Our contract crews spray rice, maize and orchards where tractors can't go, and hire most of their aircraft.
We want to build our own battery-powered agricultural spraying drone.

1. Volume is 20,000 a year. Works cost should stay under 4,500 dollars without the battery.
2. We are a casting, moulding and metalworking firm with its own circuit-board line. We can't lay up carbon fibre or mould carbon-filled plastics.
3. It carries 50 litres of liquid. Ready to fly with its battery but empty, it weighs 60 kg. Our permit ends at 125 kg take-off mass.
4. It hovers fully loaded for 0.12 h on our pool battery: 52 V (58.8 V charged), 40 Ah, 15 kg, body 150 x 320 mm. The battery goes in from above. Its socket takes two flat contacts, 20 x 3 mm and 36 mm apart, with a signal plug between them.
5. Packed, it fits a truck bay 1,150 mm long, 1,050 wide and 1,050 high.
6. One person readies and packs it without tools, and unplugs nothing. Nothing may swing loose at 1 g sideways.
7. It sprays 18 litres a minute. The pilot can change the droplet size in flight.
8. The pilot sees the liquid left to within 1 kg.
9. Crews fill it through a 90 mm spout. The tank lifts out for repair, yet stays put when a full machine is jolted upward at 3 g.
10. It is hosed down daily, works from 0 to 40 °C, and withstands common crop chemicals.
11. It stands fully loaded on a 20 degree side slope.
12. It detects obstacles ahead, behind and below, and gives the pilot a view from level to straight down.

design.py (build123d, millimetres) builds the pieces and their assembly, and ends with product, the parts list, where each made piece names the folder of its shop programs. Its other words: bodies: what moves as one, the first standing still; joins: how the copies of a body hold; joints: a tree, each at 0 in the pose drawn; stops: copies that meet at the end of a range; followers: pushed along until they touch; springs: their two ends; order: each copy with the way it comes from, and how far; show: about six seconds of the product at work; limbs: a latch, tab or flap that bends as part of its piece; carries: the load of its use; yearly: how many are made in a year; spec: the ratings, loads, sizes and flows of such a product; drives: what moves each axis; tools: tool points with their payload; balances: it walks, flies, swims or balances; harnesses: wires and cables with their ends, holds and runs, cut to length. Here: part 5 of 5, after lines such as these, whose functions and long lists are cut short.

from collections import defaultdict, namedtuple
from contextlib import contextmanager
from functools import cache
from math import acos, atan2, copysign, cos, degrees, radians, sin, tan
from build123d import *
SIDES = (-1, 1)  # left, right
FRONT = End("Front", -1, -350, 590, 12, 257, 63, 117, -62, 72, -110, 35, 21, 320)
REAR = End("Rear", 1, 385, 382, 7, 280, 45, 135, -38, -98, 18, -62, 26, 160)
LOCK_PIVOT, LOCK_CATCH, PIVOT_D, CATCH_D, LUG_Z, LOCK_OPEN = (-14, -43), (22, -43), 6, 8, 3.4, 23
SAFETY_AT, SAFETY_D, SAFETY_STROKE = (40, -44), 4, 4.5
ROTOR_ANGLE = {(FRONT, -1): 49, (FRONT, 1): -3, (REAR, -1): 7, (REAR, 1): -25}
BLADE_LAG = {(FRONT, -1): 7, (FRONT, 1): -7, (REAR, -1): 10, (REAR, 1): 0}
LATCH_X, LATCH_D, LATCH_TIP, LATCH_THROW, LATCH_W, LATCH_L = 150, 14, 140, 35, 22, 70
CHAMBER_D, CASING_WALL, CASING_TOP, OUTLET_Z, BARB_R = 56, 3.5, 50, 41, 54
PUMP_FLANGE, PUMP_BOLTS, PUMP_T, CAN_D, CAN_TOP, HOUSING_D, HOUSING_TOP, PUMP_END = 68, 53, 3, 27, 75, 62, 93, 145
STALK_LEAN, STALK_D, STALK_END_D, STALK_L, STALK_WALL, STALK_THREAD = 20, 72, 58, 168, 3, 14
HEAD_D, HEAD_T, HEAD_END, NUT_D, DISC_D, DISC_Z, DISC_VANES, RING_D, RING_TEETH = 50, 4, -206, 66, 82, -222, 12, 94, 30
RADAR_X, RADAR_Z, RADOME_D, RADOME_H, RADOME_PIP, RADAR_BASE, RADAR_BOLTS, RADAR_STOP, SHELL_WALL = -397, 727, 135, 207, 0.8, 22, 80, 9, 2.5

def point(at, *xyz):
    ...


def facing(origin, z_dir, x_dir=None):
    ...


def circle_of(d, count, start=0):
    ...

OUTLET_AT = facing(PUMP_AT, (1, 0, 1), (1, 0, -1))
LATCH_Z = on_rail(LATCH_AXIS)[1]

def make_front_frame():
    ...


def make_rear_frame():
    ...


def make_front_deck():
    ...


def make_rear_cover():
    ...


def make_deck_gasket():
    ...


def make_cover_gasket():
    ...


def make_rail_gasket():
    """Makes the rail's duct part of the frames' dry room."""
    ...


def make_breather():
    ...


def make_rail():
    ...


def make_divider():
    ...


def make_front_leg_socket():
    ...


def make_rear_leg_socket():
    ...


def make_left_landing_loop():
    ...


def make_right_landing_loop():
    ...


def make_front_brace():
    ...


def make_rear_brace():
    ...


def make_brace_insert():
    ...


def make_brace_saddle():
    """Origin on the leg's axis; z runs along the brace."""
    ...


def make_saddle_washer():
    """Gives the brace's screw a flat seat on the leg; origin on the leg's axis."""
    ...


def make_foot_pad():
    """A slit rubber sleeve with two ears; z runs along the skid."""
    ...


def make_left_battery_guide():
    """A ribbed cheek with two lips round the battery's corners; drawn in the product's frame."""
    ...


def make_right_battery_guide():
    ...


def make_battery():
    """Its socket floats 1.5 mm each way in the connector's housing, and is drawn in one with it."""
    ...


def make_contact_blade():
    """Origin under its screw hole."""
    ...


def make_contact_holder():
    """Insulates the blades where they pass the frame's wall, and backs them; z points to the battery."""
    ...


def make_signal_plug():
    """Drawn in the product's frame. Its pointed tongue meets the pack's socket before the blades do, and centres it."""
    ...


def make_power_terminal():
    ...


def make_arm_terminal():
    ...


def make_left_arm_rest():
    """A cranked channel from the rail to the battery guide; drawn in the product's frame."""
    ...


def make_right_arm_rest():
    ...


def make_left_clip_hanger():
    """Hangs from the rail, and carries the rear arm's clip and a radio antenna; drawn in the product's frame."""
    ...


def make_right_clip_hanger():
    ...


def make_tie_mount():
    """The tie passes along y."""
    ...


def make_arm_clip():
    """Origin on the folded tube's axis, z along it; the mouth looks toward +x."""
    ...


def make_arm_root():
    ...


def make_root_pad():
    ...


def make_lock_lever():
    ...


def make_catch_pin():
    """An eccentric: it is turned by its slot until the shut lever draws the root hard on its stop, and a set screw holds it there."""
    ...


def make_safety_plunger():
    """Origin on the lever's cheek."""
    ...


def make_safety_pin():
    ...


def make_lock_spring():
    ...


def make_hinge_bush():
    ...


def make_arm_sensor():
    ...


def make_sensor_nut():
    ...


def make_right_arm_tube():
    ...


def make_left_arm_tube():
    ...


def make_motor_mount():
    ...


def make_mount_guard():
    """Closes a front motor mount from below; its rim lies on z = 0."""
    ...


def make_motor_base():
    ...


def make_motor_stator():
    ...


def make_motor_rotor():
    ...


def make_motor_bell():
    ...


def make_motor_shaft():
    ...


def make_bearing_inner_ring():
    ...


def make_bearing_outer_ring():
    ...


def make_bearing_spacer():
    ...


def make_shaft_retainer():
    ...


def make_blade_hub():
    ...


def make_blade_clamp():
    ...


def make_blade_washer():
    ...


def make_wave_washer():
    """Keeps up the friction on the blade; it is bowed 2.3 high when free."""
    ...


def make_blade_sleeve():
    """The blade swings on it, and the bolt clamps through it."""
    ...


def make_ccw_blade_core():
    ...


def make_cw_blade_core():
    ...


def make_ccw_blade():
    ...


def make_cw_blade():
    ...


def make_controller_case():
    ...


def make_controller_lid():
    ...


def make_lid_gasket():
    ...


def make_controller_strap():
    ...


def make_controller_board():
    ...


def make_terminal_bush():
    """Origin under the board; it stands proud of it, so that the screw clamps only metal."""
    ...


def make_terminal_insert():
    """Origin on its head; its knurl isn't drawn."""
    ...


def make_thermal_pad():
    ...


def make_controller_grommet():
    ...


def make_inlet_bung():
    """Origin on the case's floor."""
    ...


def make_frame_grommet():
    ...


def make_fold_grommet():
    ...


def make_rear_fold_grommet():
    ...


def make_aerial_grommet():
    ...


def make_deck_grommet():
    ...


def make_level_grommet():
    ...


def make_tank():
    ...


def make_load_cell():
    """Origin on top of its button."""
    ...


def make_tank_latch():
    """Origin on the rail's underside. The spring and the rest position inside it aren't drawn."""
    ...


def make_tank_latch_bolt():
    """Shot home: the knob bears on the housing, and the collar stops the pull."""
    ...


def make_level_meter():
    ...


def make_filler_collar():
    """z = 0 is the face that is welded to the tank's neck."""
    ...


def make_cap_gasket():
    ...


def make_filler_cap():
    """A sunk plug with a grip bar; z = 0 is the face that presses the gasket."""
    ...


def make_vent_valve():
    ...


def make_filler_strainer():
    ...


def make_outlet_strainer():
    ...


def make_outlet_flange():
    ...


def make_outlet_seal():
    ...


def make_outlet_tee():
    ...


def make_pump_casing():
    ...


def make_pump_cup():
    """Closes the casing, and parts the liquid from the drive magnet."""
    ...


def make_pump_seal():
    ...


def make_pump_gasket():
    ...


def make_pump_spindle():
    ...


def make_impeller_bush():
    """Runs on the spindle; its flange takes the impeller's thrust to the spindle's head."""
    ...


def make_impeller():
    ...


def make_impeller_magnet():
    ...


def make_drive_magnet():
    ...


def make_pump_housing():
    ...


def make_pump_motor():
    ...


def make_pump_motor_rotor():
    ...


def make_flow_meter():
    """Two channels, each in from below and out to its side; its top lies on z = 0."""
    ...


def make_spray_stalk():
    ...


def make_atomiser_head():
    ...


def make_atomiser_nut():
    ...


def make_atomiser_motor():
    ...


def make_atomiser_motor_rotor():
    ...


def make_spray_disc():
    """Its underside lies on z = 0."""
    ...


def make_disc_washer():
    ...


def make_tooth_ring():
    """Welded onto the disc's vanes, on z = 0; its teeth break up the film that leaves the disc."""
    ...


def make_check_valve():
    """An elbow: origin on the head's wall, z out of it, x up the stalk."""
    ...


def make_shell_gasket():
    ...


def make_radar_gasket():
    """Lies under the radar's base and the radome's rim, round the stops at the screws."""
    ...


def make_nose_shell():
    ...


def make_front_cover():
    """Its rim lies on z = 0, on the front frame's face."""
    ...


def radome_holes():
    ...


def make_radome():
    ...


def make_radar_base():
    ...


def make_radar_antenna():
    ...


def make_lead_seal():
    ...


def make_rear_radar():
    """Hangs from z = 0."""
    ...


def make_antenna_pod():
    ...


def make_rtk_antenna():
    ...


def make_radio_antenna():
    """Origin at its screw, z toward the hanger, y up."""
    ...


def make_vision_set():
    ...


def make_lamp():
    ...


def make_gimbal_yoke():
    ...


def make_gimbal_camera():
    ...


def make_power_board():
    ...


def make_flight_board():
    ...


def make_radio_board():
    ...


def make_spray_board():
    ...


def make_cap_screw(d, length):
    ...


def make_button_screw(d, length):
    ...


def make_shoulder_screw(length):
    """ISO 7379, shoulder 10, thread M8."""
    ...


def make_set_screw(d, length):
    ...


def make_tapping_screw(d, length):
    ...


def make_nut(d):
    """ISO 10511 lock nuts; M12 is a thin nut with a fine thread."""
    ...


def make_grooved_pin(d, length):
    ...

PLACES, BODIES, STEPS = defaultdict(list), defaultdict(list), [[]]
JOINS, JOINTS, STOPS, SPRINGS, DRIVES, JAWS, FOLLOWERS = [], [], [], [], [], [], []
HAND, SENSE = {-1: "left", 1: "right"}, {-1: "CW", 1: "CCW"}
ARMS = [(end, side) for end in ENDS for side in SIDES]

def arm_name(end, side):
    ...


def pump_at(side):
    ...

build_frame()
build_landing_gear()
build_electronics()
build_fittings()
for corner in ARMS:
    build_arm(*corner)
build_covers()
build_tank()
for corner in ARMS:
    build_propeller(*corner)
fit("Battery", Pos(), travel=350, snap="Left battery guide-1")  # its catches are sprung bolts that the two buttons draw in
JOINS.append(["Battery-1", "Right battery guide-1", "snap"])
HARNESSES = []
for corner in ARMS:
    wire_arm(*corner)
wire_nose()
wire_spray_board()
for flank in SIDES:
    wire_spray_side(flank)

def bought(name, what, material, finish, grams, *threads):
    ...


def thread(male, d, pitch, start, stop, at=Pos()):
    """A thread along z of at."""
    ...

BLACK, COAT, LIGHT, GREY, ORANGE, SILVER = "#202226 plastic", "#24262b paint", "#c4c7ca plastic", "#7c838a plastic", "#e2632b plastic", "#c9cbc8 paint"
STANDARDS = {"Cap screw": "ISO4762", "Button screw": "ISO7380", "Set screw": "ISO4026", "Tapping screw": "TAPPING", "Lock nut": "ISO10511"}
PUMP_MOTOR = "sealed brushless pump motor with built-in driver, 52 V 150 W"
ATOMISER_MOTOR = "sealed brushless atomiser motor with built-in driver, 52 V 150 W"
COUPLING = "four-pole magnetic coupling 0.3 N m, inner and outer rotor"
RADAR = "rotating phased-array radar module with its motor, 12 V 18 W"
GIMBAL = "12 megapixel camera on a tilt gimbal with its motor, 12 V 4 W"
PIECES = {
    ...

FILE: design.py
    **bought("Level meter", "capacitive level probe with barbed bung, 500 long, 12 V", "PP", ORANGE, 120),
    **bought("Vent valve", "push-in duckbill vent valve for a hole of 8", "rubber FKM", "black rubber", 2),
    **bought("Flow meter", "two-channel electromagnetic flow meter 12 V", "PP", BLACK, 260),
    "Outlet seal": {"bought": "ORING 46x2", "material": "rubber FKM"},
    "Pump seal": {"bought": "ORING 55x2", "material": "rubber FKM"},
    **bought("Pump spindle", "headed ceramic pump spindle 5 x 32", "ceramic", "white", 3),
    **bought("Impeller bush", "flanged carbon-graphite pump bush 5 x 8 x 24", "graphite", "black", 1.4),
    **bought("Impeller magnet", COUPLING, "PP", GREY, 22),
    **bought("Drive magnet", COUPLING, "stainless steel", "stainless steel", 110),
    **bought("Pump motor", PUMP_MOTOR, "aluminium", COAT, 300, *(thread(False, 3, 0.5, HOUSING_TOP, HOUSING_TOP + 7, Pos(*spot)) for spot in circle_of(36, 3))),
    **bought("Pump motor rotor", PUMP_MOTOR, "stainless steel", "stainless steel", 120),
    **bought("Atomiser motor", ATOMISER_MOTOR, "aluminium", COAT, 170, *(thread(False, 3, 0.5, -STALK_L, 7 - STALK_L, Pos(0, k * 12.5)) for k in SIDES)),
    **bought("Atomiser motor rotor", ATOMISER_MOTOR, "stainless steel", "stainless steel", 65, thread(True, 5, 0.8, DISC_Z + 0.5, DISC_Z - 8)),
    **bought("Check valve", "anti-drip check valve, elbow M12 x 1 to hose 8", "PP", BLACK, 18, thread(True, 12, 1, 0, -7)),
    **bought("Radar base", RADAR, "aluminium", COAT, 380, *(thread(False, 4, 0.7, 0, 8, Pos(*spot)) for spot in circle_of(RADAR_BOLTS, 4, 45)), *(thread(False, 3, 0.5, 2.5, 10.5, facing(h.at, h.along)) for h in radome_holes())),
    **bought("Radar antenna", RADAR, "aluminium", "aluminium", 320),
    **bought("Rear radar", "phased-array radar module, rear and down, 12 V 8 W", "PC", BLACK, 290),
    **bought("RTK antenna", "multi-band GNSS helix antenna with M12 stud", "ASA", GREY, 35, thread(True, 12, 1, 0, -12)),
    **bought("Radio antenna", "2.4 and 5.8 GHz rod antenna", "ASA", BLACK, 22, thread(False, 5, 0.8, 0, -10)),
    **bought("Vision set", "binocular vision camera module 12 V 3 W", "aluminium", COAT, 85),
    **bought("Lamp", "LED spot lamp module 12 V 8 W", "aluminium", "aluminium", 55),
    **bought("Gimbal yoke", GIMBAL, "aluminium", COAT, 45),
    **bought("Gimbal camera", GIMBAL, "aluminium", COAT, 35),
    "Thin nut M12": {"bought": "ISO4035 M12x1", "finish": "stainless steel"},
    **{name: {"bought": name.replace(kind, standard), "finish": "stainless steel"} for name in PLACES for kind, standard in STANDARDS.items() if name.startswith(kind)},
}

if __name__ == "__main__":
    assembly = Compound(children=[
        *[at * make_front_frame() for at in PLACES["Front frame"]],  # Front frame
        *[at * make_rail() for at in PLACES["Rail"]],  # Rail
        *[at * make_rear_frame() for at in PLACES["Rear frame"]],  # Rear frame
        *[at * make_breather() for at in PLACES["Breather"]],  # Breather
        *[at * make_rail_gasket() for at in PLACES["Rail gasket"]],  # Rail gasket
        *[at * make_divider() for at in PLACES["Divider"]],  # Divider
        *[at * make_left_landing_loop() for at in PLACES["Left landing loop"]],  # Left landing loop
        *[at * make_front_leg_socket() for at in PLACES["Front leg socket"]],  # Front leg socket
        *[at * make_foot_pad() for at in PLACES["Foot pad"]],  # Foot pad
        *[at * make_rear_leg_socket() for at in PLACES["Rear leg socket"]],  # Rear leg socket
        *[at * make_front_brace() for at in PLACES["Front brace"]],  # Front brace
        *[at * make_brace_insert() for at in PLACES["Brace insert"]],  # Brace insert
        *[at * make_brace_saddle() for at in PLACES["Brace saddle"]],  # Brace saddle
        *[at * make_saddle_washer() for at in PLACES["Saddle washer"]],  # Saddle washer
        *[at * make_rear_brace() for at in PLACES["Rear brace"]],  # Rear brace
        *[at * make_right_landing_loop() for at in PLACES["Right landing loop"]],  # Right landing loop
        *[at * make_power_board() for at in PLACES["Power board"]],  # Power board
        *[at * make_power_terminal() for at in PLACES["Power terminal"]],  # Power terminal
        *[at * make_arm_terminal() for at in PLACES["Arm terminal"]],  # Arm terminal
        *[at * make_flight_board() for at in PLACES["Flight board"]],  # Flight board
        *[at * make_radio_board() for at in PLACES["Radio board"]],  # Radio board
        *[at * make_spray_board() for at in PLACES["Spray board"]],  # Spray board
        *[at * make_contact_holder() for at in PLACES["Contact holder"]],  # Contact holder
        *[at * make_contact_blade() for at in PLACES["Contact blade"]],  # Contact blade
        *[at * make_signal_plug() for at in PLACES["Signal plug"]],  # Signal plug
        *[at * make_frame_grommet() for at in PLACES["Frame grommet"]],  # Frame grommet
        *[at * make_aerial_grommet() for at in PLACES["Aerial grommet"]],  # Aerial grommet
        *[at * make_fold_grommet() for at in PLACES["Fold grommet"]],  # Fold grommet
        *[at * make_rear_fold_grommet() for at in PLACES["Rear fold grommet"]],  # Rear fold grommet
        *[at * make_arm_sensor() for at in PLACES["Arm sensor"]],  # Arm sensor
        *[at * make_sensor_nut() for at in PLACES["Sensor nut"]],  # Sensor nut
        *[at * make_tank_latch() for at in PLACES["Tank latch"]],  # Tank latch
        *[at * make_tank_latch_bolt() for at in PLACES["Tank latch bolt"]],  # Tank latch bolt
        *[at * make_tie_mount() for at in PLACES["Tie mount"]],  # Tie mount
        *[at * make_left_battery_guide() for at in PLACES["Left battery guide"]],  # Left battery guide
        *[at * make_load_cell() for at in PLACES["Load cell"]],  # Load cell
        *[at * make_left_arm_rest() for at in PLACES["Left arm rest"]],  # Left arm rest
        *[at * make_left_clip_hanger() for at in PLACES["Left clip hanger"]],  # Left clip hanger
        *[at * make_radio_antenna() for at in PLACES["Radio antenna"]],  # Radio antenna
        *[at * make_arm_clip() for at in PLACES["Arm clip"]],  # Arm clip
        *[at * make_right_battery_guide() for at in PLACES["Right battery guide"]],  # Right battery guide
        *[at * make_right_arm_rest() for at in PLACES["Right arm rest"]],  # Right arm rest
        *[at * make_right_clip_hanger() for at in PLACES["Right clip hanger"]],  # Right clip hanger
        *[at * make_flow_meter() for at in PLACES["Flow meter"]],  # Flow meter
        *[at * make_hinge_bush() for at in PLACES["Hinge bush"]],  # Hinge bush
        *[at * make_arm_root() for at in PLACES["Arm root"]],  # Arm root
        *[at * make_root_pad() for at in PLACES["Root pad"]],  # Root pad
        *[at * make_catch_pin() for at in PLACES["Catch pin"]],  # Catch pin
        *[at * make_left_arm_tube() for at in PLACES["Left arm tube"]],  # Left arm tube
        *[at * make_motor_mount() for at in PLACES["Motor mount"]],  # Motor mount
        *[at * make_motor_base() for at in PLACES["Motor base"]],  # Motor base
        *[at * make_bearing_outer_ring() for at in PLACES["Bearing outer ring"]],  # Bearing outer ring
        *[at * make_bearing_inner_ring() for at in PLACES["Bearing inner ring"]],  # Bearing inner ring
        *[at * make_bearing_spacer() for at in PLACES["Bearing spacer"]],  # Bearing spacer
        *[at * make_motor_stator() for at in PLACES["Motor stator"]],  # Motor stator
        *[at * make_motor_shaft() for at in PLACES["Motor shaft"]],  # Motor shaft
        *[at * make_shaft_retainer() for at in PLACES["Shaft retainer"]],  # Shaft retainer
        *[at * make_motor_bell() for at in PLACES["Motor bell"]],  # Motor bell
        *[at * make_motor_rotor() for at in PLACES["Motor rotor"]],  # Motor rotor
        *[at * make_controller_case() for at in PLACES["Controller case"]],  # Controller case
        *[at * make_controller_strap() for at in PLACES["Controller strap"]],  # Controller strap
        *[at * make_controller_grommet() for at in PLACES["Controller grommet"]],  # Controller grommet
        *[at * make_terminal_insert() for at in PLACES["Terminal insert"]],  # Terminal insert
        *[at * make_inlet_bung() for at in PLACES["Inlet bung"]],  # Inlet bung
        *[at * make_terminal_bush() for at in PLACES["Terminal bush"]],  # Terminal bush
        *[at * make_lid_gasket() for at in PLACES["Lid gasket"]],  # Lid gasket
        *[at * make_controller_lid() for at in PLACES["Controller lid"]],  # Controller lid
        *[at * make_thermal_pad() for at in PLACES["Thermal pad"]],  # Thermal pad
        *[at * make_controller_board() for at in PLACES["Controller board"]],  # Controller board
        *[at * make_mount_guard() for at in PLACES["Mount guard"]],  # Mount guard
        *[at * make_shoulder_screw(70) for at in PLACES["Hinge bolt"]],  # Hinge bolt
        *[at * make_lock_spring() for at in PLACES["Lock spring"]],  # Lock spring
        *[at * make_lock_lever() for at in PLACES["Lock lever"]],  # Lock lever
        *[at * make_safety_plunger() for at in PLACES["Safety plunger"]],  # Safety plunger
        *[at * make_safety_pin() for at in PLACES["Safety pin"]],  # Safety pin
        *[at * make_grooved_pin(PIVOT_D, 20) for at in PLACES["Lever pin"]],  # Lever pin
        *[at * make_right_arm_tube() for at in PLACES["Right arm tube"]],  # Right arm tube
        *[at * make_spray_stalk() for at in PLACES["Spray stalk"]],  # Spray stalk
        *[at * make_atomiser_head() for at in PLACES["Atomiser head"]],  # Atomiser head
        *[at * make_atomiser_motor() for at in PLACES["Atomiser motor"]],  # Atomiser motor
        *[at * make_atomiser_motor_rotor() for at in PLACES["Atomiser motor rotor"]],  # Atomiser motor rotor
        *[at * make_atomiser_nut() for at in PLACES["Atomiser nut"]],  # Atomiser nut
        *[at * make_check_valve() for at in PLACES["Check valve"]],  # Check valve
        *[at * make_disc_washer() for at in PLACES["Disc washer"]],  # Disc washer
        *[at * make_spray_disc() for at in PLACES["Spray disc"]],  # Spray disc
        *[at * make_tooth_ring() for at in PLACES["Tooth ring"]],  # Tooth ring
        *[at * make_vision_set() for at in PLACES["Vision set"]],  # Vision set
        *[at * make_lamp() for at in PLACES["Lamp"]],  # Lamp
        *[at * make_lead_seal() for at in PLACES["Lead seal"]],  # Lead seal
        *[at * make_gimbal_yoke() for at in PLACES["Gimbal yoke"]],  # Gimbal yoke
        *[at * make_gimbal_camera() for at in PLACES["Gimbal camera"]],  # Gimbal camera
        *[at * make_front_cover() for at in PLACES["Front cover"]],  # Front cover
        *[at * make_rear_radar() for at in PLACES["Rear radar"]],  # Rear radar
        *[at * make_rear_cover() for at in PLACES["Rear cover"]],  # Rear cover
        *[at * make_front_deck() for at in PLACES["Front deck"]],  # Front deck
        *[at * make_cover_gasket() for at in PLACES["Cover gasket"]],  # Cover gasket
        *[at * make_deck_gasket() for at in PLACES["Deck gasket"]],  # Deck gasket
        *[at * make_shell_gasket() for at in PLACES["Shell gasket"]],  # Shell gasket
        *[at * make_deck_grommet() for at in PLACES["Deck grommet"]],  # Deck grommet
        *[at * make_antenna_pod() for at in PLACES["Antenna pod"]],  # Antenna pod
        *[at * make_rtk_antenna() for at in PLACES["RTK antenna"]],  # RTK antenna
        *[at * make_nose_shell() for at in PLACES["Nose shell"]],  # Nose shell
        *[at * make_radar_gasket() for at in PLACES["Radar gasket"]],  # Radar gasket
        *[at * make_radar_base() for at in PLACES["Radar base"]],  # Radar base
        *[at * make_radar_antenna() for at in PLACES["Radar antenna"]],  # Radar antenna
        *[at * make_radome() for at in PLACES["Radome"]],  # Radome
        *[at * make_tank() for at in PLACES["Tank"]],  # Tank
        *[at * make_filler_collar() for at in PLACES["Filler collar"]],  # Filler collar
        *[at * make_outlet_flange() for at in PLACES["Outlet flange"]],  # Outlet flange
        *[at * make_level_grommet() for at in PLACES["Level grommet"]],  # Level grommet
        *[at * make_level_meter() for at in PLACES["Level meter"]],  # Level meter
        *[at * make_filler_strainer() for at in PLACES["Filler strainer"]],  # Filler strainer
        *[at * make_cap_gasket() for at in PLACES["Cap gasket"]],  # Cap gasket
        *[at * make_outlet_tee() for at in PLACES["Outlet tee"]],  # Outlet tee
        *[at * make_outlet_strainer() for at in PLACES["Outlet strainer"]],  # Outlet strainer
        *[at * make_outlet_seal() for at in PLACES["Outlet seal"]],  # Outlet seal
        *[at * make_pump_casing() for at in PLACES["Pump casing"]],  # Pump casing
        *[at * make_pump_gasket() for at in PLACES["Pump gasket"]],  # Pump gasket
        *[at * make_pump_seal() for at in PLACES["Pump seal"]],  # Pump seal
        *[at * make_pump_cup() for at in PLACES["Pump cup"]],  # Pump cup
        *[at * make_impeller() for at in PLACES["Impeller"]],  # Impeller
        *[at * make_impeller_bush() for at in PLACES["Impeller bush"]],  # Impeller bush
        *[at * make_impeller_magnet() for at in PLACES["Impeller magnet"]],  # Impeller magnet
        *[at * make_pump_spindle() for at in PLACES["Pump spindle"]],  # Pump spindle
        *[at * make_pump_housing() for at in PLACES["Pump housing"]],  # Pump housing
        *[at * make_pump_motor() for at in PLACES["Pump motor"]],  # Pump motor
        *[at * make_pump_motor_rotor() for at in PLACES["Pump motor rotor"]],  # Pump motor rotor
        *[at * make_drive_magnet() for at in PLACES["Drive magnet"]],  # Drive magnet
        *[at * make_filler_cap() for at in PLACES["Filler cap"]],  # Filler cap
        *[at * make_vent_valve() for at in PLACES["Vent valve"]],  # Vent valve
        *[at * make_blade_hub() for at in PLACES["Blade hub"]],  # Blade hub
        *[at * make_blade_sleeve() for at in PLACES["Blade sleeve"]],  # Blade sleeve
        *[at * make_blade_washer() for at in PLACES["Blade washer"]],  # Blade washer
        *[at * make_ccw_blade_core() for at in PLACES["CCW blade core"]],  # CCW blade core
        *[at * make_ccw_blade() for at in PLACES["CCW blade"]],  # CCW blade
        *[at * make_wave_washer() for at in PLACES["Wave washer"]],  # Wave washer
        *[at * make_blade_clamp() for at in PLACES["Blade clamp"]],  # Blade clamp
        *[at * make_cap_screw(8, 35) for at in PLACES["Blade bolt"]],  # Blade bolt
        *[at * make_cw_blade_core() for at in PLACES["CW blade core"]],  # CW blade core
        *[at * make_cw_blade() for at in PLACES["CW blade"]],  # CW blade
        *[at * make_battery() for at in PLACES["Battery"]],  # Battery
        *[at * make_button_screw(3, 10) for at in PLACES["Button screw M3x10"]],  # Button screw M3x10
        *[at * make_button_screw(3, 6) for at in PLACES["Button screw M3x6"]],  # Button screw M3x6
        *[at * make_button_screw(3, 8) for at in PLACES["Button screw M3x8"]],  # Button screw M3x8
        *[at * make_button_screw(4, 10) for at in PLACES["Button screw M4x10"]],  # Button screw M4x10
        *[at * make_button_screw(4, 16) for at in PLACES["Button screw M4x16"]],  # Button screw M4x16
        *[at * make_button_screw(5, 10) for at in PLACES["Button screw M5x10"]],  # Button screw M5x10
        *[at * make_button_screw(5, 8) for at in PLACES["Button screw M5x8"]],  # Button screw M5x8
        *[at * make_button_screw(5, 25) for at in PLACES["Button screw M5x25"]],  # Button screw M5x25
        *[at * make_button_screw(6, 8) for at in PLACES["Button screw M6x8"]],  # Button screw M6x8
        *[at * make_button_screw(8, 10) for at in PLACES["Button screw M8x10"]],  # Button screw M8x10
        *[at * make_cap_screw(5, 40) for at in PLACES["Cap screw M5x40"]],  # Cap screw M5x40
        *[at * make_cap_screw(5, 45) for at in PLACES["Cap screw M5x45"]],  # Cap screw M5x45
        *[at * make_cap_screw(5, 50) for at in PLACES["Cap screw M5x50"]],  # Cap screw M5x50
        *[at * make_cap_screw(5, 60) for at in PLACES["Cap screw M5x60"]],  # Cap screw M5x60
        *[at * make_cap_screw(6, 16) for at in PLACES["Cap screw M6x16"]],  # Cap screw M6x16
        *[at * make_cap_screw(6, 20) for at in PLACES["Cap screw M6x20"]],  # Cap screw M6x20
        *[at * make_cap_screw(6, 45) for at in PLACES["Cap screw M6x45"]],  # Cap screw M6x45
        *[at * make_cap_screw(8, 16) for at in PLACES["Cap screw M8x16"]],  # Cap screw M8x16
        *[at * make_nut(4) for at in PLACES["Lock nut M4"]],  # Lock nut M4
        *[at * make_nut(5) for at in PLACES["Lock nut M5"]],  # Lock nut M5
        *[at * make_nut(6) for at in PLACES["Lock nut M6"]],  # Lock nut M6
        *[at * make_nut(8) for at in PLACES["Lock nut M8"]],  # Lock nut M8
        *[at * make_set_screw(4, 6) for at in PLACES["Set screw M4x6"]],  # Set screw M4x6
        *[at * make_tapping_screw(2.9, 9.5) for at in PLACES["Tapping screw 2.9x9.5"]],  # Tapping screw 2.9x9.5
        *[at * make_tapping_screw(3.5, 16) for at in PLACES["Tapping screw 3.5x16"]],  # Tapping screw 3.5x16
        *[at * make_tapping_screw(4.2, 19) for at in PLACES["Tapping screw 4.2x19"]],  # Tapping screw 4.2x19
        *[at * make_tapping_screw(4.8, 16) for at in PLACES["Tapping screw 4.8x16"]],  # Tapping screw 4.8x16
        *[at * make_tapping_screw(4.8, 32) for at in PLACES["Tapping screw 4.8x32"]],  # Tapping screw 4.8x32
        *[at * make_tapping_screw(4.8, 45) for at in PLACES["Tapping screw 4.8x45"]],  # Tapping screw 4.8x45
        *[at * make_nut(12) for at in PLACES["Thin nut M12"]],  # Thin nut M12
    ])

SPIN = {f"{arm_name(end, side)} rotor": end.out * side for end, side in ARMS}
SPRAY = [f"{hand} {unit}" for hand in HAND.values() for unit in ("pump", "atomiser")]
PARKED = {f"{arm_name(end, side)} rotor": end.out * side * 1440 + 90 - ROTOR_ANGLE[end, side] for end, side in ARMS}
STOWED = {f"{arm_name(*corner)} blade {n}": k * (90 - BLADE_LAG[corner]) for corner in ARMS for n, k in ((1, 1), (2, -1))}

# The tank's head feeds the pumps, which raise it to 2.5 bar at most
FLOWS = [{"of": "water", "bar": 0.1, "in": tuple(point(OUTLET_AT, 0, 0, 12)), "out": tuple(point(pump_at(side), BARB_R - 3, 0, OUTLET_Z)), "bore": 6} for side in SIDES]
LOADS = [{"in": f"Pump casing-{n}", "bar": 2.5} for n in (1, 2)]
# The full tank, thrown upward at 3 g, hangs on its two latches
LOADS += [{"on": f"Tank latch bolt-{n}", "newtons": 1100, "way": [0, 0, 1], "at": [LATCH_X, side * LATCH_TIP, LATCH_Z]} for n, side in enumerate(SIDES, 1)]

product = {
    "name": "Crop-spraying quadrotor, 50 litres",
    "yearly": 20000,
    "pieces": PIECES,
    "bodies": BODIES,
    "joins": JOINS,
    "joints": JOINTS,
    "stops": STOPS,
    "springs": SPRINGS,
    "limbs": JAWS,
    "followers": FOLLOWERS,
    "drives": DRIVES,
    "harnesses": HARNESSES,
    "order": STEPS[0],
    "balances": True,
    "tools": [{"on": "Tank-1", "at": [150, 0, 520], "payload_kg": 50}],
    "carries": [{"on": [f"Load cell-{n}" for n in range(1, 5)], "newtons": 600}],
    "show": [
        {"move": {**{rotor: hand * 1440 for rotor, hand in SPIN.items()}, **dict.fromkeys(SPRAY, 2880), "radar scan": 720, "camera tilt": 60}, "seconds": 3, "steady": True},
        {"move": {**PARKED, "camera tilt": 0, **{f"{arm_name(*corner)} safety": SAFETY_STROKE for corner in ARMS}}, "seconds": 0.4},
        {"move": {**STOWED, **{f"{arm_name(*corner)} lock": LOCK_OPEN for corner in ARMS}}, "seconds": 0.8},
        {"move": {f"rear {hand} fold": REAR.fold for hand in HAND.values()}, "seconds": 1.1},
        {"move": {f"front {hand} fold": FRONT.fold for hand in HAND.values()}, "seconds": 1.1},
    ],
    "spec": {"grams": 60000, "volts": 52, "watts": 14000, "run_hours": 0.12, "flows": FLOWS, "loads": LOADS},
}
